We sell spares for a small drilling and tapping centre whose turret carries 14 BT30 tools. We need its tool changer gripper arm, the finger that holds one tool holder; customers buy it singly, mostly after a crash.

1. 1,500 a year, at a works cost under 150 dollars. The maker is a small foundry and machine shop: at most 25,000 dollars of tooling, and one fitter with an arbor press.
2. Take MAS 403 BT30 holders: flange 46 mm, 60° groove with 38 mm root, drive slot 16.1 mm wide with its floor 16.3 mm from the axis. Keep the holder's angle, and clear the spindle's drive lugs.
3. Hold 3 kg tools, centre of mass 45 mm beyond the groove, while indexing at 2 g round the disc, with 30 N outward.
4. Operators push holders in and pull them out by hand with 50 to 150 N. There is no air or power at the finger.
5. The pivot is 118.5 mm from the holder's axis and 64.5 mm to the taper side of the groove. The head's cam swings the finger 30°, with up to 500 N on a 17 mm round follower 41 mm from the pivot.
6. Two tracks beside the spindle steady 27 mm round followers, 106 mm apart.
7. Stay parked in a 2.5 mm deep groove of the magazine's collar, whose surface is 72 mm from the pivot, until the cam moves it.
8. Disc: pivots 180 mm from its centre and 39 mm from its face. Inward of the pivot line are a locating rim at 2.5 mm, two M8 bolts 30 mm apart at 13.5 mm, and two 5 mm dowels 41 mm apart at 24.5 mm.
9. At most 140 mm wide and 0.9 kg.
10. Carry the existing chip cover: two M4 screws 30 mm apart.
11. A million tool changes in coolant and chips, 5 to 50 °C, greased twice a year at most.
12. Once bolted on, present the holder within 0.2 mm of the spindle's axis.

---

**What pulls on the finger**

A 3 kg tool weighs 29 N, and 2 g of indexing adds 59 N, so I count on about 90 N at the holder even if the two line up. Acting sideways at the tool's centre of mass, 161 mm from the pivot, that is 14.5 Nm of tipping on the hinge. The cam gives at most 500 N × 41 mm = 20.5 Nm. Everything that resists the swing has to stay below that.

**Holding a tool without power**

The holder comes in sideways, so the finger ends in a fork. A positive latch would hold best, but something must release it, both for the operator and for the spindle, and there is no power here. I take two sprung pins that drop into the groove. They release when pulled hard enough, which suits both users.

The pins sit 10 mm past the holder's centre, toward the mouth. A 7.47 mm round nose in the 60° groove has its centre 23.6 mm from the holder's axis, so it bears on a ramp of asin(10/23.6) = 25°. The springs therefore push the holder inward onto a bevelled ledge along the fork's inner curve. The ledge's radius is 19.3 mm, 0.3 mm clear of the groove's root, so the flanks locate the holder. The fork tilts as it swings off, so I cut back the ledge's ends and let its taper-side flank fall away toward them.

With a holder seated, each pin stands 0.5 mm off its stop. As the holder's widest part passes, the pin moves 2.75 mm. The spring has 1.2 mm wire, is 6.2 mm outside, has 15 active coils and gives 11.3 N/mm. That is 61 N at rest, 67 N seated and 92 N passing. Retention without friction is 2 × 67 × tan 25° = 62 N straight out of the mouth. Friction in the V groove raises the force by hand to an estimated 110 N when greased.

Width decides how the pin is built. A solid pin of the same length, with its spring behind it, would end 44 + 28.2 + 3.3 = 75.5 mm from the middle, or 151 mm overall, which is too wide. So the pin is hollow, the threaded plug behind it is hollow too, and the spring lives inside both. The sleeve that guides the pin also carries the guide roller on its outer end. The sleeves end at 62 mm, 124 mm overall.

A holder pushes the pins outward, and that push reaches the sleeve through spring and plug. Each sleeve therefore goes in from inside the fork and stops on an 18 mm collar.

The holder's angle is kept by a key 15.9 mm wide in the 16.1 mm slot. Cast into the arm it would be soft aluminium rubbing on a hard holder. It is a separate steel key in a milled seat, held by one M4 screw. Its underside leaves 8.6 mm to the gauge line, and its nose is bevelled at 30° to swing past the drive lug. The screw is 8 mm long, holds in 3.3 mm of thread and ends 1.2 mm inside the key. A 10 mm one would stand out and leave only 7.8 mm, too little for an 8 mm lug that reaches that far out.

**Swinging and staying parked**

A return spring could hold the finger parked, but it would load the cam through the whole swing. I estimate that pulling off a holder takes 10.5 Nm greased and 16.5 Nm dry once the pins' coating has worn off, and that tool and arm pull with 3.8 Nm when parked. The dry case plus such a spring would use 20.3 of the 20.5 Nm. A detent resists mainly as it leaves its groove, before the fork meets a holder. So a tail behind the hub carries a 12 mm ball on a spring, with 129 N parked and 158 N on the collar.

The hub is 44 mm long with a 15 mm PTFE-lined bush at each end. Their centres are 29 mm apart, so tipping puts 14.5 Nm / 29 mm = 500 N on each, or 2.2 MPa on 15 × 15 mm. They run dry, which saves a greasing point. The cam follower is a roller, because a sliding pad would drag chips under 500 N. Its bush sees 500 / (8 × 12) = 5.2 MPa.

**Two castings and hard steel inserts**

The steel pieces and bushes come to roughly 0.35 kg. The arm and bracket weigh about 0.4 kg in aluminium; in iron they would be about 1 kg and break the mass limit. Milling the arm from solid means a block of about 93 × 196 × 122 mm, 6 kg, for a piece of some 250 g. The price aim rules that out. Pressure die casting would want a costlier tool than this budget allows, and ordinary pressure castings blister when solution treated. Gravity die casting in A356-T6 fits the volume and the shop.

It asks for about 2° of draft, fillets and 1 mm of stock on the fork's face, the ends of tips and hub, and the bracket's foot. The beam is a channel 18 mm deep with a 5 mm floor and walls of about 4 mm or more. Taken 36 mm wide with 4 mm walls, its section modulus is about 590 mm³, so the full 20.5 Nm gives 35 MPa.

The bracket is a foot, a plate and two ears. Its sides taper by 180/14 = 12.9°. With pivots at 180 mm, neighbouring brackets clear each other by 3 mm. An arch under the foot lets the tail through and stops it 3° beyond the gripping position. Over the beam, a shelf stands out from the plate and stops the finger 2° behind the parked place. A hard push on a holder can put 13.5 Nm / 27 mm = 500 N on it, which gives about 25 MPa at its root.

Most of the wear falls on steel. The ledge is aluminium, so the machined arm is hard anodised, with its fits, threads and key seat masked; the ledge's size applies after that. Pins and rollers are 100Cr6 at about 60 HRC, turned, hardened and ground. The pins then get a carbon coating that slides dry, about 2 µm thick and put on below their tempering temperature. Pin sleeves and the detent sleeve are 42CrMo4, nitrided because that distorts little and leaves little to grind. Shaft and cam axle are hardened, ground 42CrMo4. The pin springs are shot peened. I estimate a fatigue safety of 1.28 with peening and just under 1 without.

The sleeves are held by press fits in aluminium, which loosen when warm. The detent sleeve is at least 0.021 mm tight. Warming by 30 °C takes about 16 × 30 × 10⁻⁵ = 0.005 mm of that.

Bushes, shims, circlips, screws, the lock washer and the ball are bought.

**Putting it together**

Bushes go into the hub, and sleeves into the tips from inside. Pins, springs and plugs follow from outside, then the guide rollers on their flanged bushes, with circlips. The key is screwed down. The cam roller is held between its lugs while the stepped axle is pressed through. Spring and ball go into the tail, and the detent sleeve closes it. Last, shims set 0.16 mm of end play, the hub goes between the ears, the shaft slides in, and two M5 set screws lock it on flats.

**Against the brief**

- Cost and tooling: not costed; quotes against both limits must come before release. Casting both bodies, and buying bushes and clips, serve the aim. The press work suits an arbor press: I estimate under 5 kN at the tightest fit.
- Holder: groove and slot are met, with 0.1 mm a side on the key. Clearance to the drive lugs is missed at 8 mm, their usual height on a 30 taper spindle: I estimate that the key swings past lugs up to about 7 mm high and would graze such a one. The brief doesn't give the height, so measure the lug first. A thinner nose or a longer bevel would help, but the key bears on the slot's walls only where it reaches past the groove's flank, in a strip at most 1.6 mm high, and both take from that. How much can go has to be worked out over the whole swing.
- 3 kg tool: to be tested. I estimate 153 N of holding sideways without friction, against 90 N, and about 110 N straight out of the mouth when greased, against 30 N. Without friction that falls to about 62 N, and there is no second lock. With both loads at once, 153 × (62 − 30) / 62 = 79 N is left sideways, short of 90 N, and the tool's tipping in the groove isn't counted yet. Stronger pin springs or a second lock have to be worked out before release.
- Hand force: to be tested at about 110 N greased, in and out. Uncoated pins would miss the limit when dry, at an estimated 250 N or more, and coolant can wash the grease out early. That is why the pins are coated. They are still greased, twice a year at most, and the pull is to be tested dry as well.
- Pivot, swing and followers: met. The pivot lies at 118.5 and 64.5 mm, 41 mm from the cam follower. The finger moves freely through 35°, and the 30° used lies inside that. The rollers are 17 and 27 mm, the latter 106.3 mm apart, or 106 mm with their side play taken up.
- Parking: to be tested; I estimate 12 Nm of holding against 3.8 Nm. Pushing a holder in with 150 N adds 150 N × 64.5 mm = 9.7 Nm, 13.5 Nm in all, which is more than the ball holds. A stronger spring is no way out: at 15 Nm, with the 3.8 Nm on top, the cam would need 18.8 of its 20.5 Nm before any friction at the ball. The push turns the finger onward, away from the spindle, so the bracket's shelf takes it up after 2°. The ball has then moved 72 mm × tan 2° = 2.5 mm and is still in its groove: to let a 12 mm ball down 2.5 mm, the groove must reach at least 4.9 mm to each side. On the edge of so narrow a groove the ball pushes back with about 150 N × 2.4 / 5.5 × 72 mm = 4.7 Nm before friction, hardly more than the 3.8 Nm, so test that the finger comes back after a push; if not, the shelf must stand nearer. Shelf and beam meet on faces left as cast, so their gap, about 1 mm when parked, must be checked on the first castings. Pulling with 150 N turns it the other way, against the weight: at most 9.7 Nm against the estimated 12 Nm, to be tested as well.
- Disc pattern and chip cover: met, with the foot 39 mm from the pivot, its rebate at 2.5 mm, M8 threads 30 mm apart at 13.5 mm, 5 mm dowel holes 41 mm apart at 24.5 mm, and the cover's M4 threads 30 mm apart.
- Width 124 mm of 140 and mass about 0.77 kg of 0.9: met.
- A million changes: to be tested. The pin spring is the thin spot, with an estimated safety of 1.16 at the ends of its tolerances, so the peening certificate must be checked. Nothing seals pins, hinge or detent against coolant and chips. A chip thicker than the 1 mm gap between shelf and beam can keep the finger from parking; how to keep chips out there, and at hinge and detent, has to be worked out. At the pins that is a miss, as their sleeves need a wiper ring. The pin's front guide is only 4 mm long, the holder's flange passes 1 mm in front of it, and the spring needs the length behind it. Where a ring can go, and what guide is left beside it, has to be worked out. Even hard anodised, the ledge may wear against hardened holders and then need a steel insert, and at its loosest the cam axle's head has almost no grip left at 50 °C. Its tip can have none even cold, so both need a tighter fit.
- 0.2 mm at the spindle: to be tested on the machine. Dowels place the foot, and the guide rollers take up hinge play in the plane of the swing, but the 0.16 mm of end play stays free sideways. That is 0.08 mm each way, and the bushes' 0.03 mm over the 44 mm hub adds 0.03 / 44 × 135 = 0.09 mm. With 0.05 mm for the ledge's position this passes 0.2 mm, so both plays must come down first.

Two casting risks remain. The press fits rely on the T6 temper, so castings need a hardness check of 80 HB. The bracket's thick ears are fed through thinner metal. I put chills against them rather than side cores, which I estimate at 2 dollars more apiece, and the first castings must be cut open there.

The model that follows still lacks two things: a key that clears an 8 mm lug, and the wiper rings. Both hold up its release, as do the other changes and sums still open above.

design.py (build123d, millimetres) builds the pieces and their assembly, and ends with product, the parts list, where each made piece names the folder of its shop programs. Its other words: bodies: what moves as one, the first standing still; joins: how the copies of a body hold; joints: a tree, each at 0 in the pose drawn; holds_by: the pair that keeps a setting, or hand, or load; flexible: thin and springy; stops: copies that meet at the end of a range; springs: their two ends; order: each copy with the way it comes from, and how far; show: about six seconds of the product at work; stands: false if it is held, hung or bolted down; mounted: what a wall, door or bench holds; part_of: the larger machine; carries: the load of its use; yearly: how many are made in a year; spec: the ratings, loads, sizes and flows of such a product; tolerances: datums, sizes and fits that matter, by piece.

FILE: design.py
"""Gripper arm for a 14-station BT30 turret tool changer."""
import math

from build123d import *


# Both castings are A356-T6: the foundry heat treats them, so their casting step calls for the temper
DRAFT, STOCK, BLEND, SMALL_BLEND, LIP_ROUND = 2, 1, 2, 1.5, 0.6

# Fork: the arm's origin is the holder's axis in the middle of its groove, and the taper points to -z
LEDGE_R, GROOVE_APEX_R, FLANK = 19.3, 16.1, 30  # the ledge fills the 60 degree V groove of MAS 403 BT30
WEB, FACE_Z = 4, 11  # half the web's thickness; the face for the chip cover
RING_IN, RING_OUT, RIM_R, RIM_Y, RIM_ROUND = 32, 38, 44, -4, 3
LEDGE_END_Y, SCALLOP_R, NOTCH_R, NOTCH_Y = 7, 8, 7, 16.5
EASE_X, EASE_Y, EASE_R = 10, 4, 11  # the ledge's ends are cut back, as the fork tilts while it leaves the groove
FLANK_SHIFT, FLANK_WIDER = 1, 0.95  # the taper-side flank bears beside the key and falls away toward its ends
PIN_Y, BOSS_D, BOSS_IN, BOSS_OUT, BOSS_BLEND = -10, 21, 31.5, 46.5, 1.2
PAD_X, PAD_W, PAD_R = 45, 7, 3
COVER_X, COVER_Y, COVER_BOSS_L, COVER_BOSS_H = 15, 47, 20, 5
COVER_THREAD, COVER_CORE = 4, 3.3
COVER_TAPPED, COVER_DRILLED = 8, 11
SLOT_W, SLOT_Z, SLOT_END_Y, SPOT_D, KEY_SCREW_Y, KEY_HOLE = 5, 3, 47, 8, 35.5, 4.5

# Beam, hub, lugs and tail
BEAM_HALF, BEAM_ANGLE, BEAM_DEPTH = 19.5, 54, 18
KNEE_Y, KNEE_R, CHIN_Y, CHIN_ANGLE, BRINK_Y = 70, 18, 48, 32, 44
POCKET_HALF, POCKET_DEPTH, POCKET_END = 14, 13, 72
RIB_FRONT, RIB_BACK, RIB_LEAN, RIB_SUNK, RIB_ROUND = 68.5, 77, 16, 2, 3
HINGE_Y, HINGE_Z, HUB_R, HUB_HALF = 118.5, -64.5, 15, 22
CAM_REACH, CAM_ANGLE, LUG_R, LUG_HALF, LUG_GAP, LUG_GAP_Z = 41, 18, 7.5, 13, 12.6, -84
TAIL_ANGLE, TAIL_D, TAIL_L = 27, 23, 59
TAIL_SEAT, TAIL_BORE = 14, 24  # depths for the sleeve and the spring

# Key: for the 16.1 drive slot of MAS 403 BT30, whose floor is 16.3 from the axis
KEY_W, KEY_NOSE_Y, KEY_Z, KEY_LEAD = 15.9, 17, -0.5, 1
KEY_END_Y, KEY_T, KEY_NOSE_T, SEAT_W, SEAT_R = 42, 4.5, 2.5, 15.95, 3.5  # 8.6 stays free to the holder's gauge line
KEY_THREAD, KEY_SCREW_L, KEY_HEAD_D, WASHER_T = 4, 8, 7, 1.2  # the screw ends inside the key, clear of the drive lug

# Bracket: its origin is the middle of the hinge, and z points to the magazine disc
STATIONS, BRACKET_ANGLE = 14, 26
BRACKET_HALF, SHOULDER_Z, PLATE_T, GAP_Z, GAP_R = 39.5, 10.5, 7, 16.5, 2
FOOT_Z, SOLE_Z, FOOT_HALF, FOOT_REAR_HALF, FOOT_Y = 39, 25, 28.5, 26.5, 30
REBATE_Y, REBATE_Z = 2.5, 36  # locates the foot on the disc
BAY_R, BAY_DEPTH = 20, 5
WELL_Y, WELL_W, WELL_L, WELL_ANGLE, WELL_DEPTH = 6, 18, 12, 75, 6
BOLT_X, BOLT_Y = 15, 13.5
BOLT_THREAD = 8  # tapped ISO M8 for the disc's bolts
DOWEL_X, DOWEL_Y, DOWEL_D = 20.5, 24.5, 5
SET_PAD_W, SET_PAD_Z = 13, -17
SET_X, SET_THREAD, SET_L, CHEEK_ROOT_Y, CHEEK_Y, ARCH_R = 30, 5, 10, 17, 19, 13
SWING = 35  # from the tail's stop until the beam meets the shelf, 2 degrees behind the parked place
SHELF_REACH, SHELF_HALF, SHELF_T, SHELF_CREST = (24, 34), 18, 4, 33

# Hinge
SHAFT_D, SHAFT_L = 15, 76
BUSH_OD, BUSH_L, FLAT, FLAT_W = 17, 15, 0.7, 8
SHIM_OD, SHIM_T, END_PLAY = 21, 0.5, 0.16  # the shims are picked at assembly to set the end play
EAR_IN = HUB_HALF + SHIM_T + END_PLAY / 2

# Fork tips: places along the pins are measured from the arm's middle plane
PLAY, TIGHT, EDGE, LEAD = 0.03, 0.03, 0.5, 1
PIN_D, PIN_TIP = 7.5, 17.1
PIN_SHOULDER, PIN_FLOOR, PIN_BACK, PIN_STROKE = 28, 29, 44, 4.2
SLEEVE_BORE, SPRING_BORE = 8.3, 6.5
PIN_BODY_D = SLEEVE_BORE - PLAY
SLEEVE_D, SLEEVE_NOSE, SLEEVE_END, COLLAR_D, COLLAR_T, NOSE_D, NOSE_ROOT_D = 15, 24, 62, 18, 2.5, 13, 15
RELIEF_D, RELIEF_W = 14.4, 0.9
PLUG_THREAD, PLUG_FACE, PLUG_HOLE, PLUG_HOLE_X = 10, 60.5, 1.5, 2.5
PLUG_PITCH, PLUG_CORE, PLUG_L, PLUG_TAPPED, PLUG_HOLE_DEPTH = 0.75, 9.3, 7, 11, 2
SKIRT_D, PLUG_FLOOR = 9, 3.3
ROLLER_D, ROLLER_W, ROLLER_EDGE, BORE_EDGE, SIDE_PLAY = 27, 11, 0.8, 0.3, 0.15
FLANGE_D, FLANGE_T, BUSH_LEAD, BUSH_SPLIT = 23, 1, 0.6, 0.24  # of the roller's bush
ROLLER_AT = BOSS_OUT + SIDE_PLAY + FLANGE_T
CLIP_AT, PLUG_AT = ROLLER_AT + ROLLER_W + SIDE_PLAY, PLUG_FACE - PLUG_L
PLUG_TIP, SPRING_SEAT = PIN_BACK + PIN_STROKE, PLUG_FACE - PLUG_FLOOR
PIN_SPRING = dict(wire=1.2, outer=6.2, active_coils=15, free_length=33.6, fitted_length=SPRING_SEAT - PIN_FLOOR)  # 67 N on a seated holder, 92 N as it passes

# Cam roller: the axle's head and tip are pressed into the lugs
CAM_D, CAM_W, AXLE_HEAD_D, AXLE_HEAD_X = 17, 12, 10, 12
AXLE_D, AXLE_TIP_D, AXLE_TIP_X, CAM_BUSH_OD, HEAD_TIGHT, TIP_TIGHT = 8, 7, 15, 10, 0.02, 0.015
CLIP_SEAT_X, CLIP_SEAT_D, AXLE_CLIP_X = 11.6, 18, 11.8

# Detent
DETENT_D, DETENT_OUT, DETENT_NOSE = 16, 12, 1.5
DETENT_TIGHT = 0.04  # this fit alone holds the sleeve against the spring, also in a warm tail
BALL_D, BALL_BORE, BALL_OUT, LIP_ANGLE, PILOT_D, PILOT_L = 12, 12.1, 4, 15, 15.8, 2
DETENT_L, SPRING_FLOOR = TAIL_SEAT + DETENT_OUT, TAIL_L - TAIL_BORE
BALL_AT = TAIL_L + DETENT_OUT + BALL_OUT - BALL_D / 2
DETENT_SPRING = dict(wire=1.8, outer=11.5, active_coils=10, free_length=40)  # 129 N parked, 158 N on the collar
DETENT_SPRING["fitted_length"] = BALL_AT - SPRING_FLOOR - math.sqrt(BALL_D**2 - (DETENT_SPRING["outer"] - 2 * DETENT_SPRING["wire"]) ** 2) / 2

# DIN 471 circlips
ROLLER_CLIP = dict(groove=14.3, t=1, lug=3.6, back=2.2, hole=1.7, wide=3.4, gap=3.3)
AXLE_CLIP = dict(groove=6.7, t=0.8, lug=3.1, back=1.4, hole=1.2, wide=2.4, gap=1.6)
CLIP_PLAY = 0.1

UP, DOWN = (Align.CENTER, Align.CENTER, Align.MIN), (Align.CENTER, Align.CENTER, Align.MAX)
FROM_Y, TO_Y = (Align.CENTER, Align.MIN), (Align.CENTER, Align.MAX)
FAR = 60  # carries a cut clear through


def tan(angle):
    return math.tan(math.radians(angle))


def step(start, length, angle):
    return (start[0] + length * math.cos(math.radians(angle)), start[1] + length * math.sin(math.radians(angle)))


def both_sides(x, *rest):
    return [(x, *rest), (-x, *rest)]


HINGE = (HINGE_Y, HINGE_Z)
CAM = step(HINGE, CAM_REACH, -90 - CAM_ANGLE)
CAST_TOP = FACE_Z + STOCK
KNEE, CHIN = (KNEE_Y, CAST_TOP), (CHIN_Y, -WEB)
BEAM = Plane(Pos(0, *KNEE) * Rot(X=-BEAM_ANGLE))  # the beam's top, y toward the hub
TAIL = Pos(0, *HINGE) * Rot(X=-90 - TAIL_ANGLE)  # z along the tail
BRACKET = Pos(0, *HINGE) * Rot(X=BRACKET_ANGLE - 90)


def under_beam(start, angle, depth):
    """Where a line from start meets the plane that lies so deep under the beam's top."""
    hit = BEAM.offset(-depth).intersect(Axis((0, *start), (0, *step((0, 0), 1, angle))))
    return (hit.Y, hit.Z)


THROAT = under_beam(CHIN, -CHIN_ANGLE, BEAM_DEPTH)
BEAM_FOOT = under_beam(HINGE, 0, BEAM_DEPTH)
BEAM_END = [under_beam(HINGE, 90 - BEAM_ANGLE, depth) for depth in (BEAM_DEPTH, 0)]


def turned(*corners):
    """A round piece from its corners, each a diameter and a height."""
    with BuildPart() as piece:
        with BuildSketch(Plane.XZ):
            Polygon(*[(d / 2, z) for d, z in corners], align=None)
        revolve()
    return piece.part


def drilled(d, depth):
    return turned((0, 0), (d, 0), (d, -depth), (0, -depth - d / 2 / tan(59)))


def barrel(radius, half):
    """A cast boss along x, with stock and draft on its ends."""
    with BuildPart() as boss:
        Cylinder(radius, 3 * half, rotation=(0, 90, 0))
        with BuildSketch():
            Rectangle(2 * (half + STOCK + radius * tan(DRAFT)), 3 * radius)
        extrude(amount=2 * radius, both=True, taper=DRAFT, mode=Mode.INTERSECT)
    return boss.part


def blended(first, second, radius):
    """Two cast bodies as one, with a fillet where they meet."""
    with BuildPart() as body:
        add(first)
        add(second)
        fillet(body.edges(Select.NEW), radius)
    return body.part


def fork():
    with BuildPart() as wall:  # with a pad over each tip
        with BuildSketch() as plan:
            Circle(RING_OUT)
            split(bisect_by=Plane.ZX)
            Rectangle(2 * RING_OUT, STOCK - PIN_Y, align=TO_Y)
            with Locations(*both_sides((RING_IN + PAD_X) / 2, PIN_Y)):
                RectangleRounded(PAD_X - RING_IN, PAD_W, PAD_R)
            fillet([v for v in plan.vertices() if abs(abs(v.X) - RING_OUT) < 1 and v.Y < -1], BLEND)
        extrude(amount=CAST_TOP)
        draft(wall.faces().filter_by(Plane.XY, reverse=True), Plane.XY.offset(FACE_Z), DRAFT)
    with BuildPart() as web:  # with its rounded rim
        with BuildSketch():
            with Locations(Location((0, RIM_Y), -90)):
                Circle(RIM_R)
        extrude(amount=WEB, both=True, taper=2 * DRAFT)
        fillet(web.edges().sort_by(Axis.Z)[-1], RIM_ROUND)
        split(bisect_by=Plane.ZX.offset(PIN_Y))
    return blended(blended(wall.part, web.part, SMALL_BLEND), Pos(Y=PIN_Y) * barrel(BOSS_D / 2, BOSS_OUT), BOSS_BLEND)


def beam():
    """The cranked beam with its hub, tail and the block for the lugs."""
    with BuildPart() as crank:
        with BuildSketch(Plane.YZ) as side:
            Polygon((LEDGE_R, CAST_TOP), (LEDGE_R, -WEB), CHIN, THROAT, *BEAM_END, KNEE, align=None)
            fillet(side.vertices().sort_by_distance((*KNEE, 0))[0], KNEE_R)
        extrude(amount=BEAM_HALF, both=True)
        draft(crank.faces().filter_by(Plane.YZ), Plane(Pos(0, *BEAM_FOOT) * Rot(X=-CHIN_ANGLE)), DRAFT)
    with BuildPart() as tail:
        with Locations(TAIL):
            Cylinder(TAIL_D / 2, TAIL_L + STOCK, align=UP)
    with BuildPart() as lugs:
        with BuildSketch(Plane.YZ):
            SlotArc(Edge.make_line(HINGE, CAM), 2 * LUG_R)
        extrude(amount=LUG_HALF, both=True)
        draft(lugs.faces().filter_by(Plane.YZ), Plane.XY.offset(CAM[1]), -DRAFT)
    body = crank.part
    for limb in (Pos(0, *HINGE) * barrel(HUB_R, HUB_HALF), tail.part, lugs.part):
        body = blended(body, limb, BLEND)
    return body


def fork_hollow():
    """The room inside the fork's wall, which runs down the neck and over the rib's round crest."""
    brink, top, front = (BRINK_Y, WEB), CAST_TOP + STOCK, 2 * PIN_Y
    crest, back = under_beam((RIB_FRONT, 0), 90 - RIB_LEAN, RIB_SUNK), under_beam((RIB_BACK + 2 * BLEND, 0), 90, RIB_SUNK)
    with BuildPart() as hollow:
        with BuildSketch(Plane.XY.offset(top)) as plan:
            Circle(RING_IN)
            Rectangle(2 * POCKET_HALF, HINGE_Y, align=FROM_Y)
            with Locations(Location((COVER_X, COVER_Y), 90), Location((-COVER_X, COVER_Y), -90)):
                Trapezoid(COVER_BOSS_L, COVER_BOSS_H, 45, align=FROM_Y, mode=Mode.SUBTRACT)  # bosses for the cover's screws
            fillet(plan.vertices().filter_by_position(Axis.Y, 1, RIB_FRONT), BLEND + 1)
        extrude(amount=-FAR / 2)
        draft(hollow.faces().filter_by(Plane.XY, reverse=True), Plane.XY.offset(FACE_Z), -DRAFT)
        with BuildSketch(Plane.YZ) as side:
            Polygon((front, top), (front, WEB), brink, step(brink, FAR, -CHIN_ANGLE), (HINGE_Y, top), align=None)
            Polygon(crest, step(crest, FAR, -90 - RIB_LEAN), (HINGE_Y, -FAR), (HINGE_Y, top), (back[0] + 1, top), back, align=None, mode=Mode.SUBTRACT)
            for corner, radius in ((brink, BLEND), (crest, RIB_ROUND)):
                fillet(side.vertices().sort_by_distance((*corner, 0))[0], radius)
        extrude(amount=FAR, both=True, mode=Mode.INTERSECT)
        fillet([e for e in hollow.edges() if e.center().Z < CAST_TOP and e.center().Y > front + 1], SMALL_BLEND)
    return hollow.part


def beam_pocket():
    with BuildPart() as pocket:
        with BuildSketch(BEAM.offset(STOCK)):
            with Locations((0, POCKET_END)):
                Rectangle(2 * POCKET_HALF, 2 * POCKET_END, align=TO_Y)
        extrude(amount=-POCKET_DEPTH - STOCK, taper=1.5 * DRAFT)
        split(bisect_by=Plane((0, RIB_BACK, 0), z_dir=(0, 1, tan(DRAFT))))
        fillet([e for e in pocket.edges() if BEAM.to_local_coords(e.center()).Z < 0], BLEND)
    return pocket.part


def fork_mouth(stock=0):
    with BuildSketch() as mouth:
        with Locations((0, LEDGE_END_Y - stock)):
            RectangleRounded(2 * (BOSS_IN - stock), FAR, SCALLOP_R - stock, align=TO_Y)
        Circle(LEDGE_R - stock)
        with Locations(*both_sides(EASE_X, EASE_Y)):
            Circle(EASE_R - stock)
    return mouth.sketch


def cast_arm():
    with BuildPart() as arm:
        add(blended(beam(), fork(), SMALL_BLEND))
        add(beam_pocket(), mode=Mode.SUBTRACT)
        fillet(arm.faces().filter_by(BEAM).sort_by(Axis(BEAM.location))[-1].inner_wires().edges(), LIP_ROUND)  # the pocket's lip
        add(fork_hollow(), mode=Mode.SUBTRACT)
        extrude(fork_mouth(STOCK), CAST_TOP + 1, both=True, taper=-DRAFT, mode=Mode.SUBTRACT)
    return arm.part


def make_arm():
    with BuildPart() as arm:
        add(cast_arm())
        split(bisect_by=Plane.XY.offset(FACE_Z), keep=Keep.BOTTOM)
        with Locations(*both_sides(BOSS_OUT + 5, PIN_Y, 0), *both_sides(HUB_HALF + 5, *HINGE)):
            Box(10, 3 * HUB_R, 3 * HUB_R, mode=Mode.SUBTRACT)  # end faces of tips and hub
        extrude(fork_mouth(), FAR, both=True, mode=Mode.SUBTRACT)
        for place, apex in ((Pos(), GROOVE_APEX_R), (Pos(Y=-FLANK_SHIFT) * Rot(X=180), GROOVE_APEX_R + FLANK_WIDER)):  # flanks of the ledge
            with Locations(place):
                Cone(apex, apex + (WEB + 1) / tan(FLANK), WEB + 1, align=UP, mode=Mode.SUBTRACT)
        with Locations((0, NOTCH_Y)):
            Hole(NOTCH_R)
        with BuildSketch(Plane.XY.offset(SLOT_Z)):  # track and spot face for the key's screw
            SlotCenterToCenter(2 * SLOT_END_Y, SLOT_W, rotation=90)
            with Locations((0, KEY_SCREW_Y)):
                Circle(SPOT_D / 2)
        extrude(amount=WEB, mode=Mode.SUBTRACT)
        with BuildSketch(Plane.XY.offset(KEY_Z)):  # the key's seat
            RectangleRounded(SEAT_W, 2 * KEY_END_Y, SEAT_R)
        extrude(amount=-WEB, mode=Mode.SUBTRACT)
        with Locations((0, KEY_SCREW_Y)):
            Hole(KEY_HOLE / 2)
        with Locations(*both_sides(COVER_X, COVER_Y, FACE_Z)):
            Hole(COVER_THREAD / 2, COVER_TAPPED)
            add(drilled(COVER_CORE, COVER_DRILLED), mode=Mode.SUBTRACT)
        with Locations((0, CAM[0], LUG_GAP_Z)):
            Box(LUG_GAP, 5 * LUG_R, FAR, align=DOWN, mode=Mode.SUBTRACT)
        for centre, d in (((PIN_Y, 0), SLEEVE_D), (HINGE, BUSH_OD), (CAM, AXLE_TIP_D)):
            with Locations(Plane.YZ * Pos(*centre)):
                Hole(d / 2)
        with Locations(*[Pos(0, *HINGE) * Rot(Y=turn) * Pos(Z=HUB_HALF) for turn in (90, -90)]):  # lead-ins for the bushes
            CounterSinkHole(BUSH_OD / 2, BUSH_OD / 2 + EDGE, BUSH_L, 60)
        with Locations(Plane.YZ * Pos(*CAM)):
            Cylinder(AXLE_HEAD_D / 2, FAR, align=UP, mode=Mode.SUBTRACT)
        with Locations(Plane.YZ * Pos(*CAM, -CLIP_SEAT_X)):  # spot face for the axle's circlip
            Cylinder(CLIP_SEAT_D / 2, LUG_R, align=DOWN, mode=Mode.SUBTRACT)
        with Locations(TAIL * Pos(Z=TAIL_L)):
            Cylinder(TAIL_D, 2 * STOCK, align=UP, mode=Mode.SUBTRACT)
            CounterBoreHole(BALL_BORE / 2, DETENT_D / 2, TAIL_SEAT, TAIL_BORE)
            CounterSinkHole(DETENT_D / 2, DETENT_D / 2 + EDGE, TAIL_SEAT, 60)
    return arm.part


def hub_room():
    """Between the bracket's ears, and on up behind its plate."""
    with BuildPart() as room:
        with BuildSketch(Plane.YZ):
            Polygon((-FAR, -SOLE_Z), (FAR, -SOLE_Z), (FAR, SOLE_Z), (PLATE_T, SOLE_Z), (PLATE_T - 1, GAP_Z - STOCK), (-FAR, GAP_Z - STOCK), align=None)
        extrude(amount=EAR_IN - STOCK, both=True)
        draft(room.faces().filter_by(Plane.YZ), Plane.XY.offset(SET_PAD_Z), DRAFT)
        fillet(room.edges().group_by(Axis.Z)[-1], BLEND)
    return room.part


def tail_arch():
    with BuildPart() as arch:  # its crown stops the tail
        with BuildSketch(BRACKET.inverse() * TAIL):
            with Locations((0, -TAIL_D / 2)):
                RectangleRounded(2 * ARCH_R, FAR, ARCH_R - 1, align=FROM_Y)
        extrude(amount=FAR)
    return arch.part


def parking_shelf():
    """Stands out from the plate, with a face that meets the beam's top."""
    rise = SWING + BEAM_ANGLE + BRACKET_ANGLE - 90
    foot = step((0, 0), math.dist(HINGE, BEAM_END[1]), 90 - rise)
    near, far = [step(foot, reach, 180 - rise) for reach in SHELF_REACH]
    corner = (-1, SOLE_Z)
    with BuildPart() as shelf:
        with BuildSketch(Plane.YZ) as side:
            Polygon(near, (PLATE_T / 2, near[1]), (PLATE_T / 2, SHELF_CREST), corner, step(far, SHELF_T, 90 - rise), far, align=None)
            fillet(side.vertices().sort_by_distance((*corner, 0))[0], 2 * BLEND)
        extrude(amount=SHELF_HALF, both=True)
        draft(shelf.faces().filter_by(Plane.YZ), Plane.XY.offset(GAP_Z), DRAFT)
    return shelf.part


def cast_bracket():
    top = FOOT_Z + STOCK
    with BuildPart() as ears:  # with the plate, and pads for the set screws
        with BuildSketch(Plane.YZ) as side:
            Circle(HUB_R)
            for width, height in ((HUB_R, SHOULDER_Z), (PLATE_T, top)):
                Trapezoid(width, height, 90 - DRAFT, align=Align.MIN)
            Trapezoid(SET_PAD_W, -SET_PAD_Z, 90 - 2 * DRAFT, align=FROM_Y, rotation=180)
            fillet([v for v in side.vertices() if 1 < abs(v.Y) < SOLE_Z], SMALL_BLEND)
        extrude(amount=FAR, both=True)
        with BuildSketch():  # a wedge, so that all stations fit round the disc
            Trapezoid(2 * BRACKET_HALF + FAR * tan(180 / STATIONS), FAR, 90 - 180 / STATIONS)
        extrude(amount=FAR, both=True, taper=DRAFT, mode=Mode.INTERSECT)
    with BuildPart() as foot:
        with BuildSketch(Plane.XY.offset(top)) as plan:
            Polygon(*both_sides(-FOOT_HALF, PLATE_T / 2), *both_sides(FOOT_REAR_HALF, FOOT_Y), align=None)
            with Locations((0, FOOT_Y - BAY_DEPTH + BAY_R)):
                Circle(BAY_R, mode=Mode.SUBTRACT)
            fillet(plan.vertices().group_by(Axis.Y)[-1], LIP_ROUND)
        extrude(amount=-top)
        draft(foot.faces().filter_by(Plane.XY, reverse=True), Plane.XY.offset(FOOT_Z), DRAFT)
        with BuildSketch(Plane.YZ) as relief:  # leaves a cheek down to each ear
            Polygon((CHEEK_ROOT_Y, 0), (FAR, 0), (FAR, SOLE_Z), (CHEEK_Y, SOLE_Z), align=None)
            fillet(relief.vertices().sort_by_distance((CHEEK_Y, SOLE_Z, 0))[0], 2 * BLEND)
        extrude(amount=FAR, both=True, mode=Mode.SUBTRACT)
    with BuildPart() as well:
        with BuildSketch(Plane.XY.offset(top)):
            with Locations((0, WELL_Y)):
                Trapezoid(WELL_W, WELL_L, WELL_ANGLE, align=FROM_Y)
        extrude(amount=-WELL_DEPTH - STOCK, taper=2 * DRAFT)
        fillet([e for e in well.edges() if e.center().Z < FOOT_Z], SMALL_BLEND)
    with BuildPart() as bracket:
        add(ears.part)
        add(foot.part)
        fillet([e for e in bracket.edges(Select.NEW) if 1 < e.center().Z < FOOT_Z], SMALL_BLEND)
        add(parking_shelf())
        for hollow in (hub_room(), tail_arch(), well.part):
            add(hollow, mode=Mode.SUBTRACT)
    return bracket.part


def make_bracket():
    with BuildPart() as bracket:
        add(cast_bracket())
        split(bisect_by=Plane.XY.offset(FOOT_Z), keep=Keep.BOTTOM)
        with Locations((0, 0, REBATE_Z)):
            Box(2 * FAR, 2 * REBATE_Y, FAR, align=UP, mode=Mode.SUBTRACT)
        with BuildSketch(Plane.XZ):
            with Locations((0, GAP_Z)):
                RectangleRounded(2 * EAR_IN, FAR, GAP_R, align=TO_Y)
        extrude(amount=FAR / 2, both=True, mode=Mode.SUBTRACT)
        with Locations(Plane.YZ):
            Hole(SHAFT_D / 2)
        with Locations(*both_sides(BOLT_X, BOLT_Y, FOOT_Z)):
            Hole(BOLT_THREAD / 2)
        with Locations(*both_sides(DOWEL_X, DOWEL_Y, FOOT_Z)):
            Hole(DOWEL_D / 2)
        with Locations(*both_sides(SET_X, 0, SET_PAD_Z)):
            Hole(SET_THREAD / 2, -SET_PAD_Z)
    return bracket.part


def ring(outer, inner, length):
    return turned((inner, 0), (outer, 0), (outer, length), (inner, length))


def make_shaft():
    with BuildPart() as shaft:
        Cylinder((SHAFT_D - PLAY) / 2, SHAFT_L)
        chamfer(shaft.edges().filter_by(GeomType.CIRCLE), EDGE)
        with Locations(*[(SHAFT_D / 2, 0, z) for z in (SET_X, -SET_X)]):
            Box(2 * FLAT, SHAFT_D, FLAT_W, mode=Mode.SUBTRACT)
    return shaft.part


COLLAR_AT = BOSS_IN - COLLAR_T
SLEEVE_FRONT = [(NOSE_D - 2 * EDGE, SLEEVE_NOSE), (NOSE_D, SLEEVE_NOSE + EDGE), (NOSE_ROOT_D, COLLAR_AT), (COLLAR_D - 4 * EDGE, COLLAR_AT), (COLLAR_D, COLLAR_AT + 2 * EDGE)]


def sleeve_shank(stock=0):
    """From the outer end to the collar: the roller's journal, a waist that leads in, and the seat that is pressed."""
    journal, seat = SLEEVE_D - PLAY + 2 * stock, SLEEVE_D + TIGHT + 2 * stock
    return [(SLEEVE_D - 2 * EDGE, SLEEVE_END), (journal, SLEEVE_END - EDGE - stock), (journal, BOSS_OUT),
            (RELIEF_D, BOSS_OUT - RELIEF_W), (seat, BOSS_OUT - 2 * RELIEF_W), (seat, BOSS_IN), (COLLAR_D, BOSS_IN)]


def make_pin_sleeve():
    with BuildPart() as sleeve:
        add(turned((0, SLEEVE_NOSE), *SLEEVE_FRONT, *sleeve_shank()[::-1], (0, SLEEVE_END)))
        with Locations((0, 0, SLEEVE_END)):
            CounterBoreHole(PIN_D / 2, SLEEVE_BORE / 2, SLEEVE_END - PIN_SHOULDER)  # guides the pin at both ends
            Hole(PLUG_CORE / 2, SLEEVE_END - PLUG_TIP)  # the plug is tightened on its floor
            CounterSinkHole(PLUG_THREAD / 2, PLUG_THREAD / 2 + BORE_EDGE, PLUG_TAPPED, 90)
        with Locations((0, 0, BOSS_IN)):  # run-out for the grinding wheel
            add(ring(COLLAR_D, RELIEF_D, RELIEF_W), mode=Mode.SUBTRACT)
        with Locations((0, 0, CLIP_AT)):
            add(ring(COLLAR_D, ROLLER_CLIP["groove"], ROLLER_CLIP["t"] + CLIP_PLAY), mode=Mode.SUBTRACT)
    return sleeve.part


PIN_DRILLED = PIN_BACK - PIN_FLOOR - (SPRING_BORE - PIN_SPRING["outer"]) / 2 / tan(59)  # the spring centres on the drill's cone


def make_holding_pin():
    d = PIN_D - PLAY
    centre = PIN_TIP + d / 2
    with BuildPart() as pin:  # its long hollow body takes the spring
        add(turned((0, centre), (d, centre), (d, PIN_SHOULDER), (PIN_BODY_D, PIN_SHOULDER), (PIN_BODY_D, PIN_BACK), (0, PIN_BACK)))
        chamfer(pin.edges().sort_by(Axis.Z)[-1], BORE_EDGE)
        with Locations((0, 0, PIN_BACK)):
            add(drilled(SPRING_BORE, PIN_DRILLED), mode=Mode.SUBTRACT)
        with Locations((0, 0, centre)):
            Sphere(d / 2, arc_size2=0, align=DOWN)
    return pin.part


PLUG_FRONT = [(SKIRT_D, PLUG_TIP), (SKIRT_D, PLUG_AT), (PLUG_THREAD, PLUG_AT + EDGE)]


def make_plug():
    with BuildPart() as plug:  # its skirt seats in the sleeve, guides the spring and stops the pin
        add(turned((0, SPRING_SEAT), (SPRING_BORE, SPRING_SEAT), (SPRING_BORE, PLUG_TIP), *PLUG_FRONT, (PLUG_THREAD, PLUG_FACE), (0, PLUG_FACE)))
        with Locations(*both_sides(PLUG_HOLE_X, 0, PLUG_FACE)):  # for a pin spanner
            add(drilled(PLUG_HOLE, PLUG_HOLE_DEPTH), mode=Mode.SUBTRACT)
    return plug.part


def roller(d, bore, width, lead):
    with BuildPart() as body:
        Cylinder(d / 2, width, align=UP)
        fillet(body.edges().filter_by(GeomType.CIRCLE), ROLLER_EDGE)
        for end, size in ((Rot(X=180), lead), (Pos(Z=width), BORE_EDGE)):
            with Locations(end):
                CounterSinkHole(bore / 2, bore / 2 + size, width, 90)
    return body.part


def make_guide_roller():
    return roller(ROLLER_D, BUSH_OD, ROLLER_W, FLANGE_T)


def make_cam_roller():
    return roller(CAM_D, CAM_BUSH_OD, CAM_W, BORE_EDGE)


AXLE_STEPS = [(AXLE_TIP_D + TIP_TIGHT, AXLE_TIP_X, LUG_GAP / 2), (AXLE_D - PLAY, LUG_GAP / 2, -LUG_GAP / 2), (AXLE_HEAD_D + HEAD_TIGHT, -LUG_GAP / 2, -AXLE_HEAD_X)]


def axle_outline(stock=0):
    """Tip, journal and head, each with a lead-in."""
    (tip, end, shoulder), (journal, _, neck), (head, _, top) = AXLE_STEPS
    tip, journal, head = (d + 2 * stock for d in (tip, journal, head))
    return [(AXLE_TIP_D - EDGE, end), (tip, end - LEAD), (tip, shoulder), (AXLE_D - BORE_EDGE, shoulder), (journal, shoulder - EDGE), (journal, neck),
            (AXLE_HEAD_D - EDGE, neck), (head, neck - LEAD), (head, top)]


def make_cam_axle():
    with BuildPart() as axle:
        add(turned((0, AXLE_TIP_X), *axle_outline(), (0, -AXLE_HEAD_X)))
        chamfer(axle.edges().sort_by(Axis.Z)[0], EDGE)
        with Locations((0, 0, AXLE_CLIP_X)):
            add(ring(AXLE_HEAD_D, AXLE_CLIP["groove"], AXLE_CLIP["t"] + CLIP_PLAY), mode=Mode.SUBTRACT)
    return axle.part


MOUTH_D = BALL_D / math.cos(math.radians(LIP_ANGLE)) - (BALL_D - 2 * BALL_OUT) * tan(LIP_ANGLE)
DETENT_BORE = [(BALL_BORE, 0), (BALL_BORE, DETENT_L - (BALL_BORE - MOUTH_D) / 2 / tan(LIP_ANGLE)), (MOUTH_D, DETENT_L)]
DETENT_PILOT = [(PILOT_D - 2 * BORE_EDGE, 0), (PILOT_D, BORE_EDGE), (PILOT_D, PILOT_L)]


def make_detent_sleeve():
    with BuildPart() as sleeve:  # a pilot starts it in the tail, and the ball seats on the cone that ends its bore
        add(turned(*DETENT_PILOT, (DETENT_D + DETENT_TIGHT, PILOT_L + EDGE), (DETENT_D + DETENT_TIGHT, DETENT_L), *DETENT_BORE[::-1]))
        chamfer(sleeve.edges().group_by(Axis.Z)[-1].sort_by(SortBy.RADIUS)[-1], DETENT_NOSE)
    return sleeve.part


def key_outline(stock=0):
    x = KEY_W / 2
    right = [(x - KEY_LEAD, KEY_NOSE_Y), (x + stock, KEY_NOSE_Y + KEY_LEAD + stock), (x + stock, KEY_END_Y - SEAT_R - stock), (x - SEAT_R, KEY_END_Y)]
    return right + [(-x, y) for x, y in right[::-1]]


def make_key():
    with BuildPart() as key:
        with BuildSketch():
            Polygon(*key_outline(), align=None)
        extrude(amount=KEY_T)
        split(bisect_by=Plane(Pos(0, KEY_NOSE_Y, KEY_NOSE_T) * Rot(X=FLANK)), keep=Keep.BOTTOM)  # the bevel swings past the spindle's drive lug
        with Locations((0, KEY_SCREW_Y)):
            Hole(KEY_THREAD / 2)
    return key.part


def spring(wire, outer, fitted_length, **_):
    return ring(outer, outer - 2 * wire, fitted_length)  # drawn as a tube


def make_pin_spring():
    return spring(**PIN_SPRING)


def make_detent_spring():
    return spring(**DETENT_SPRING)


def make_circlip(groove, t, lug, back, hole, wide, gap):
    inner, across = groove / 2, (gap + wide) / 2
    with BuildPart() as clip:
        with BuildSketch() as flat:
            with Locations((0, 0.2 * back)):
                Circle(inner + 0.8 * back)
            with Locations(*both_sides(across, -0.6 * inner)):
                Rectangle(wide, inner + lug, align=TO_Y)
            Circle(inner + lug, mode=Mode.INTERSECT)
            Circle(inner, mode=Mode.SUBTRACT)
            Rectangle(gap, inner + 2 * lug, align=TO_Y, mode=Mode.SUBTRACT)
            fillet(flat.vertices(), 0.15 * back)
            with Locations(*both_sides(across, -math.sqrt((inner + lug - hole) ** 2 - across**2))):
                Circle(hole / 2, mode=Mode.SUBTRACT)
        extrude(amount=t)
    return clip.part


def make_bush(bore, outer, length):
    with BuildPart() as bush:  # ISO 3547, drawn as fitted, without its split and oversize
        add(ring(outer, bore, length))
        chamfer(bush.edges().filter_by(GeomType.CIRCLE), 0.2)
    return bush.part


def make_roller_bush():
    with BuildPart() as bush:  # ISO 3547, with a flange that runs on the fork's tip
        Cylinder(BUSH_OD / 2, ROLLER_W, align=DOWN)
        chamfer(bush.edges().filter_by(GeomType.CIRCLE).sort_by(Axis.Z)[0], BUSH_LEAD, BUSH_LEAD * tan(20), reference=bush.faces().filter_by(GeomType.CYLINDER)[0])
        Cylinder(FLANGE_D / 2, FLANGE_T, align=UP)
        Hole(SLEEVE_D / 2)
        fillet(bush.edges().filter_by(GeomType.CIRCLE).group_by(Axis.Z)[-1].sort_by(SortBy.RADIUS)[0], 0.9 * FLANGE_T)
        with Locations((0, -FLANGE_D / 2)):
            Box(BUSH_SPLIT, FLANGE_D, FAR, mode=Mode.SUBTRACT)
    return bush.part


def make_lock_washer():
    with BuildPart() as washer:
        add(ring(KEY_HEAD_D, KEY_THREAD + 0.1, WASHER_T))
        with Locations(Location((KEY_HEAD_D / 2, 0, WASHER_T / 2), (30, 0, 0))):  # the slanting split
            Box(KEY_HEAD_D / 2, 0.25, 4 * WASHER_T, mode=Mode.SUBTRACT)
    return washer.part


def make_screw(d, length, key, head_d=0):
    """ISO 4762, or ISO 4026 if it has no head."""
    with BuildPart() as screw:
        Cylinder(d / 2, length, align=DOWN)
        if head_d:
            Cylinder(head_d / 2, d, align=UP)
        ends = screw.edges().sort_by(Axis.Z)
        chamfer([ends[0], ends[-1]], d / 10)
        with BuildSketch(screw.faces().sort_by(Axis.Z)[-1]):
            RegularPolygon(key / 2, 6, major_radius=False)
        extrude(amount=-0.55 * d, mode=Mode.SUBTRACT)
    return screw.part


TILT = math.degrees(math.atan2(-CAM[1], CAM[0] - PIN_Y) - math.asin((ROLLER_D - CAM_D) / 2 / math.dist(CAM, (PIN_Y, 0))))
ON_ARM = Pos(Z=ROLLER_D / 2) * Rot(X=TILT) * Pos(Y=-PIN_Y)
ON_BRACKET, ON_TAIL = ON_ARM * BRACKET, ON_ARM * TAIL
ON_TIPS = [ON_ARM * Pos(Y=PIN_Y) * Rot(Y=turn) for turn in (90, -90)]
ON_HINGE = [ON_BRACKET * Rot(Y=turn) for turn in (90, -90)]
ON_AXLE = ON_ARM * Pos(0, *CAM) * Rot(Y=-90)
ON_SPOT = ON_ARM * Pos(0, KEY_SCREW_Y, SLOT_Z)

if __name__ == "__main__":
    assembly = Compound(children=[
        ON_BRACKET * make_bracket(),  # Bracket-1
        ON_ARM * make_arm(),  # Arm-1
        ON_HINGE[0] * make_shaft(),  # Hinge shaft-1
        *[ON_BRACKET * Pos(x, 0, FLAT - SHAFT_D / 2 - SET_L) * Rot(X=180) * make_screw(SET_THREAD, SET_L, key=2.5) for x in (SET_X, -SET_X)],  # Set screw, thread lock
        *[side * Pos(Z=HUB_HALF - BUSH_L) * make_bush(SHAFT_D, BUSH_OD, BUSH_L) for side in ON_HINGE],  # Hinge bush
        *[side * Pos(Z=HUB_HALF + END_PLAY / 4) * ring(SHIM_OD, SHAFT_D + 0.06, SHIM_T) for side in ON_HINGE],  # Thrust washer
        *[tip * make_pin_sleeve() for tip in ON_TIPS],  # Pin sleeve
        *[tip * make_holding_pin() for tip in ON_TIPS],  # Holding pin
        *[tip * Pos(Z=PIN_FLOOR) * make_pin_spring() for tip in ON_TIPS],  # Pin spring
        *[tip * Rot(Z=90) * make_plug() for tip in ON_TIPS],  # Plug, thread lock
        *[tip * Pos(Z=ROLLER_AT) * make_guide_roller() for tip in ON_TIPS],  # Guide roller
        *[tip * Pos(Z=ROLLER_AT) * Rot(Y=180) * make_roller_bush() for tip in ON_TIPS],  # Roller bush
        *[tip * Pos(Z=CLIP_AT) * Rot(Z=-25) * make_circlip(**ROLLER_CLIP) for tip in ON_TIPS],  # Roller circlip
        ON_ARM * Pos(Z=KEY_Z) * Rot(Y=180) * make_key(),  # Key-1
        ON_SPOT * make_lock_washer(),  # Lock washer-1
        ON_SPOT * Pos(Z=WASHER_T) * make_screw(KEY_THREAD, KEY_SCREW_L, key=3, head_d=KEY_HEAD_D),  # Key screw-1
        ON_AXLE * Pos(Z=-CAM_W / 2) * make_cam_roller(),  # Cam roller-1
        ON_AXLE * Pos(Z=-CAM_W / 2) * make_bush(AXLE_D, CAM_BUSH_OD, CAM_W),  # Cam bush-1
        ON_AXLE * make_cam_axle(),  # Cam axle-1
        ON_AXLE * Pos(Z=AXLE_CLIP_X) * Rot(Z=90) * make_circlip(**AXLE_CLIP),  # Axle circlip-1
        ON_TAIL * Pos(Z=TAIL_L - TAIL_SEAT) * make_detent_sleeve(),  # Detent sleeve-1
        ON_TAIL * Pos(Z=SPRING_FLOOR) * make_detent_spring(),  # Detent spring-1
        ON_TAIL * Pos(Z=BALL_AT) * Sphere(BALL_D / 2),  # Detent ball-1
    ])


def at(place, z=0):
    return list((place * Pos(Z=z)).position)


def way(place, length=1):
    return list(place.z_axis.direction * length)


HANDOVER, PASSING, TOUCHING, PARKED = 3, 11, 18, 33  # the swing that the machine's cams use
PIN_SEATED, PIN_PASSING = 0.5, 2.75
BALL_PARKED, BALL_STROKE = 0.5, 3  # in the groove of the magazine's collar, and on the collar
GRIPPING = [(PARKED, 0, BALL_PARKED), (TOUCHING, 0, BALL_STROKE), (PASSING, PIN_PASSING, BALL_STROKE), (HANDOVER, PIN_SEATED, BALL_STROKE)]
TIPS = list(zip((1, 2), ("right", "left"), ON_TIPS))

product = {
    "name": "Tool changer gripper arm, BT30, 14 stations",
    "yearly": 1500,
    "part_of": "turret tool changer of a machining centre",
    "stands": False,
    "mounted": ["Bracket-1"],
    "pieces": {
        "Bracket": {"folder": "bracket", "material": "aluminium A356", "finish": "cast aluminium"},
        "Arm": {"folder": "arm", "material": "aluminium A356", "finish": "cast aluminium"},  # hard anodised, with the fits masked
        "Hinge shaft": {"folder": "shaft", "material": "alloy steel 42CrMo4", "finish": "ground steel"},
        "Pin sleeve": {"folder": "pin_sleeve", "material": "alloy steel 42CrMo4", "finish": "ground steel",
                       "threads": [{"male": False, "d": PLUG_THREAD, "pitch": PLUG_PITCH, "from": [0, 0, SLEEVE_END], "to": [0, 0, SLEEVE_END - PLUG_TAPPED]}]},
        "Holding pin": {"folder": "holding_pin", "material": "bearing steel 100Cr6", "finish": "polished steel"},  # with a carbon coating that slides dry
        "Pin spring": {"folder": "pin_spring", "material": "spring steel", "finish": "steel"},
        "Plug, thread lock": {"folder": "plug", "material": "stainless steel 303", "finish": "stainless steel",  # tightened to 2 Nm on its seat
                              "threads": [{"male": True, "d": PLUG_THREAD, "pitch": PLUG_PITCH, "from": [0, 0, PLUG_FACE], "to": [0, 0, PLUG_AT]}]},
        "Guide roller": {"folder": "guide_roller", "material": "bearing steel 100Cr6", "finish": "polished steel"},
        "Key": {"folder": "key", "material": "alloy steel 42CrMo4", "finish": "ground steel"},
        "Cam roller": {"folder": "cam_roller", "material": "bearing steel 100Cr6", "finish": "polished steel"},
        "Cam axle": {"folder": "cam_axle", "material": "alloy steel 42CrMo4", "finish": "ground steel"},
        "Detent sleeve": {"folder": "detent_sleeve", "material": "alloy steel 42CrMo4", "finish": "ground steel"},
        "Detent spring": {"folder": "detent_spring", "material": "spring steel", "finish": "steel"},
        "Detent ball": {"bought": f"BALL {BALL_D}"},
        "Set screw, thread lock": {"bought": f"ISO4026 M{SET_THREAD}x{SET_L}"},
        "Key screw": {"bought": f"ISO4762 M{KEY_THREAD}x{KEY_SCREW_L}", "finish": "zinc steel"},
        "Lock washer": {"bought": "spring lock washer M4, DIN 7980, square section, 4.1 x 7 x 1.2", "material": "zinc steel", "finish": "zinc steel", "grams": 0.2},
        "Hinge bush": {"bought": "wrapped composite bush 15 x 17 x 15", "material": "mild steel strip with sintered bronze and PTFE lining", "finish": "tin-plated steel", "grams": 5.7},
        "Roller bush": {"bought": "flanged composite bush 15 x 17 x 12, flange 23", "material": "mild steel strip with sintered bronze and PTFE lining", "finish": "tin-plated steel", "grams": 5.9},
        "Cam bush": {"bought": "wrapped composite bush 8 x 10 x 12", "material": "mild steel strip with sintered bronze and PTFE lining", "finish": "tin-plated steel", "grams": 2.5},
        "Thrust washer": {"bought": "shim ring 15 x 21 x 0.5, steel, DIN 988", "material": "steel strip, cold rolled", "finish": "steel", "grams": 0.7},
        "Roller circlip": {"bought": "shaft circlip DIN 471 15 x 1, groove 14.3 x 1.1", "material": "spring steel", "finish": "blackened spring steel", "grams": 0.7, "flexible": True},
        "Axle circlip": {"bought": "shaft circlip DIN 471 7 x 0.8, groove 6.7 x 0.9", "material": "spring steel", "finish": "blackened spring steel", "grams": 0.2, "flexible": True},
    },
    "bodies": {  # the shims and circlips are captive but free to turn
        "bracket": ["Bracket-1", "Hinge shaft-1", "Set screw, thread lock-1", "Set screw, thread lock-2", "Thrust washer-1", "Thrust washer-2"],
        "arm": ["Arm-1", "Key-1", "Lock washer-1", "Key screw-1", "Cam axle-1", "Axle circlip-1", "Detent sleeve-1", "Detent spring-1",
                *[f"{name}-{n}" for name in ("Hinge bush", "Pin sleeve", "Pin spring", "Plug, thread lock", "Roller circlip") for n in (1, 2)]],
        **{f"{side} pin": [f"Holding pin-{n}"] for n, side, _ in TIPS},
        **{f"{side} roller": [f"Guide roller-{n}", f"Roller bush-{n}"] for n, side, _ in TIPS},
        "cam roller": ["Cam roller-1", "Cam bush-1"],
        "ball": ["Detent ball-1"],
    },
    "joins": [*[[copy, "Arm-1", "press"] for copy in ("Hinge bush-1", "Hinge bush-2", "Pin sleeve-1", "Pin sleeve-2", "Detent sleeve-1", "Cam axle-1")],
              *[[f"Roller bush-{n}", f"Guide roller-{n}", "press"] for n in (1, 2)], ["Cam bush-1", "Cam roller-1", "press"]],
    "joints": [
        {"name": "swing", "type": "hinge", "on": "bracket", "moves": "arm", "at": at(ON_BRACKET), "axis": [-1, 0, 0], "range": [0, SWING],
         "holds_by": "load"},  # the spindle head's cams move it, and the ball holds it on the magazine's collar; neither is drawn
        *[{"name": f"{side} pin", "type": "slide", "on": "arm", "moves": f"{side} pin", "at": at(tip, PIN_SHOULDER), "axis": way(tip), "range": [0, PIN_STROKE]} for _, side, tip in TIPS],
        *[{"name": f"{side} roller", "type": "hinge", "on": "arm", "moves": f"{side} roller", "at": at(tip, ROLLER_AT + ROLLER_W / 2), "axis": [1, 0, 0]} for _, side, tip in TIPS],
        {"name": "cam roller", "type": "hinge", "on": "arm", "moves": "cam roller", "at": at(ON_AXLE), "axis": [1, 0, 0]},
        {"name": "detent", "type": "slide", "on": "arm", "moves": "ball", "at": at(ON_TAIL, BALL_AT), "axis": way(ON_TAIL, -1), "range": [0, BALL_OUT]},  # ends where the ball is flush, with no stop
    ],
    "stops": [
        *[{"joint": "swing", "at": end, "between": ["Arm-1", "Bracket-1"]} for end in (0, SWING)],
        *[{"joint": f"{side} pin", "at": end, "between": [f"Holding pin-{n}", f"{stop}-{n}"]}
          for n, side, _ in TIPS for end, stop in ((0, "Pin sleeve"), (PIN_STROKE, "Plug, thread lock"))],
        {"joint": "detent", "at": 0, "between": ["Detent ball-1", "Detent sleeve-1"]},
    ],
    "springs": [
        *[{"copy": f"Pin spring-{n}", "from": ["arm", at(tip, SPRING_SEAT)], "to": [f"{side} pin", at(tip, PIN_FLOOR)]} for n, side, tip in TIPS],
        {"copy": "Detent spring-1", "from": ["arm", at(ON_TAIL, SPRING_FLOOR)], "to": ["ball", at(ON_TAIL, SPRING_FLOOR + DETENT_SPRING["fitted_length"])]},
    ],
    "order": [
        {"put": ["Arm-1"]},
        *[move for n, _, tip in TIPS for move in (
            {"put": [f"Hinge bush-{n}"], "from": way(tip), "travel": 20},
            {"put": [f"Pin sleeve-{n}"], "path": [way(tip, -35), way(ON_ARM, 40)]})],
        *[{"put": [f"{name}-{n}"], "from": way(tip), "travel": 50}
          for n, _, tip in TIPS for name in ("Holding pin", "Pin spring", "Plug, thread lock")],
        *[move for n, side, tip in TIPS for move in (
            {"group": f"{side} guide", "steps": [{"put": [f"Guide roller-{n}"]}, {"put": [f"Roller bush-{n}"], "from": way(tip, -1), "travel": 15}]},
            *[{"put": [copy], "from": way(tip), "travel": 20} for copy in (f"@{side} guide", f"Roller circlip-{n}")])],
        {"put": ["Key-1"], "from": way(ON_ARM, -1), "travel": 20},
        *[{"put": [copy], "from": way(ON_ARM), "travel": 25} for copy in ("Lock washer-1", "Key screw-1")],
        {"group": "follower", "steps": [{"put": ["Cam roller-1"]}, {"put": ["Cam bush-1"], "from": [1, 0, 0], "travel": 15}]},
        {"put": ["@follower"], "from": way(ON_ARM, -1), "travel": 25},
        {"put": ["Cam axle-1"], "from": [1, 0, 0], "travel": 35},
        {"put": ["Axle circlip-1"], "from": [-1, 0, 0], "travel": 10},
        *[{"put": [copy], "from": way(ON_TAIL), "travel": 35} for copy in ("Detent spring-1", "Detent ball-1", "Detent sleeve-1")],
        *[{"put": [f"Thrust washer-{n}"], "from": way(tip), "travel": 10} for n, _, tip in TIPS],
        {"put": ["Bracket-1"], "from": way(ON_BRACKET), "travel": 50},
        {"put": ["Hinge shaft-1"], "from": [1, 0, 0], "travel": 90},
        {"put": ["Set screw, thread lock-1", "Set screw, thread lock-2"], "from": way(ON_BRACKET, -1), "travel": 15},
    ],
    "show": [{"move": {"swing": swing, "right pin": lift, "left pin": lift, "detent": ball, **{f"{name} roller": 8 * swing for name in ("cam", "right", "left")}}, "seconds": 0.9}
             for swing, lift, ball in GRIPPING + GRIPPING[-2::-1]],
    "carries": [{"on": ["Holding pin-1", "Holding pin-2"], "newtons": 90}],  # a 3 kg tool while the turret indexes; the ledge's share is put on the pins too
    "spec": {
        "size": [2 * SLEEVE_END, 230, None],
        "grams": 770,
        "mates": [["Arm-1", "BT30 V groove"], ["Key-1", "BT30 drive slot"], ["Bracket-1", f"M{BOLT_THREAD}"], ["Arm-1", f"M{COVER_THREAD}"]],
        "work": [{"drive": f"{side} pin", "by": "spring", "out": f"{side} pin", "travel": PIN_PASSING, "newtons": 60} for _, side, _ in TIPS],  # the return; the holder pushes them back
        "loads": [{"on": "Cam roller-1", "newtons": 500, "way": [0, -1, 0]},  # the spindle head's cam
                  *[{"on": "Arm-1", "newtons": 75, "way": list(ON_ARM.y_axis.direction), "at": at(ON_ARM * Pos(place))}
                    for place in both_sides(*step((0, 0), LEDGE_R, 45))]],  # a holder pushed home on both halves of the ledge
    },
    "tolerances": {
        "Arm": {"general": "ISO 2768-mK", "datums": [[RING_OUT - 2, 0, FACE_Z], [0, *HINGE], [HUB_HALF, HINGE_Y, HINGE_Z + HUB_R - 2]],
                "features": [{"at": [0, *HINGE], "size": "H7"},
                             *[{"at": place, "size": "H6", "position": 0.05} for place in both_sides(RING_OUT, PIN_Y, 0) + both_sides(LUG_GAP / 2 + 2, *CAM)],
                             {"at": at(TAIL, TAIL_L - TAIL_SEAT / 2), "d": DETENT_D, "size": "H6"},
                             {"at": at(TAIL * Pos(X=DETENT_D / 2 - 1), TAIL_L - TAIL_SEAT), "place": 0.1},
                             {"at": [*step((0, 0), LEDGE_R, 58), 0], "size": "JS10", "position": 0.1},  # the ledge, with its flanks
                             *[{"at": place, "place": 0.05} for place in both_sides(BOSS_IN, PIN_Y, -COLLAR_D / 2)],
                             *[{"at": place, "place": 0.02} for place in both_sides(SEAT_W / 2, KEY_SCREW_Y, (KEY_Z - WEB) / 2)]]},
        "Pin sleeve": {"datums": [[COLLAR_D / 2 - EDGE, 0, BOSS_IN], [(SLEEVE_D + TIGHT) / 2, 0, RING_OUT]],
                       "features": [{"at": [(SLEEVE_D + TIGHT) / 2, 0, RING_OUT], "size": "h5"}, {"at": [(SLEEVE_D - PLAY) / 2, 0, PLUG_AT], "size": "h6", "ra": 0.4},
                                    *[{"at": [d / 2, 0, z], "size": "H7", "position": 0.01} for d, z in ((PIN_D, SLEEVE_NOSE + 2), (SLEEVE_BORE, PIN_BACK))],
                                    {"at": [(PIN_D + SLEEVE_BORE) / 4, 0, PIN_SHOULDER], "place": 0.05}, {"at": [(SLEEVE_BORE + PLUG_CORE) / 4, 0, PLUG_TIP], "place": 0.1}]},
        "Holding pin": {"general": "ISO 2768-fH"},
        "Guide roller": {"features": [{"at": [0, 0, ROLLER_W / 2], "d": BUSH_OD, "size": "H7"}]},
        "Cam axle": {"features": [{"at": [d / 2, 0, start + 2], "size": "h5"} for d, _, start in AXLE_STEPS]},
        "Detent sleeve": {"general": "ISO 2768-fH", "features": [{"at": [(DETENT_D + DETENT_TIGHT) / 2, 0, TAIL_SEAT], "size": "h5"}, {"at": [BALL_BORE / 2, 0, TAIL_SEAT], "size": "H9"}]},
        "Bracket": {"general": "ISO 2768-mK", "datums": [[0, FOOT_Y - BAY_DEPTH - 2, FOOT_Z], [0, REBATE_Y, REBATE_Z + 1], [EAR_IN, 0, 2 - HUB_R]],
                    "features": [{"at": place, "size": "H7", "position": 0.05} for place in both_sides(SET_X, 0, 0) + both_sides(DOWEL_X, DOWEL_Y, FOOT_Z - DOWEL_D)]},
    },
}
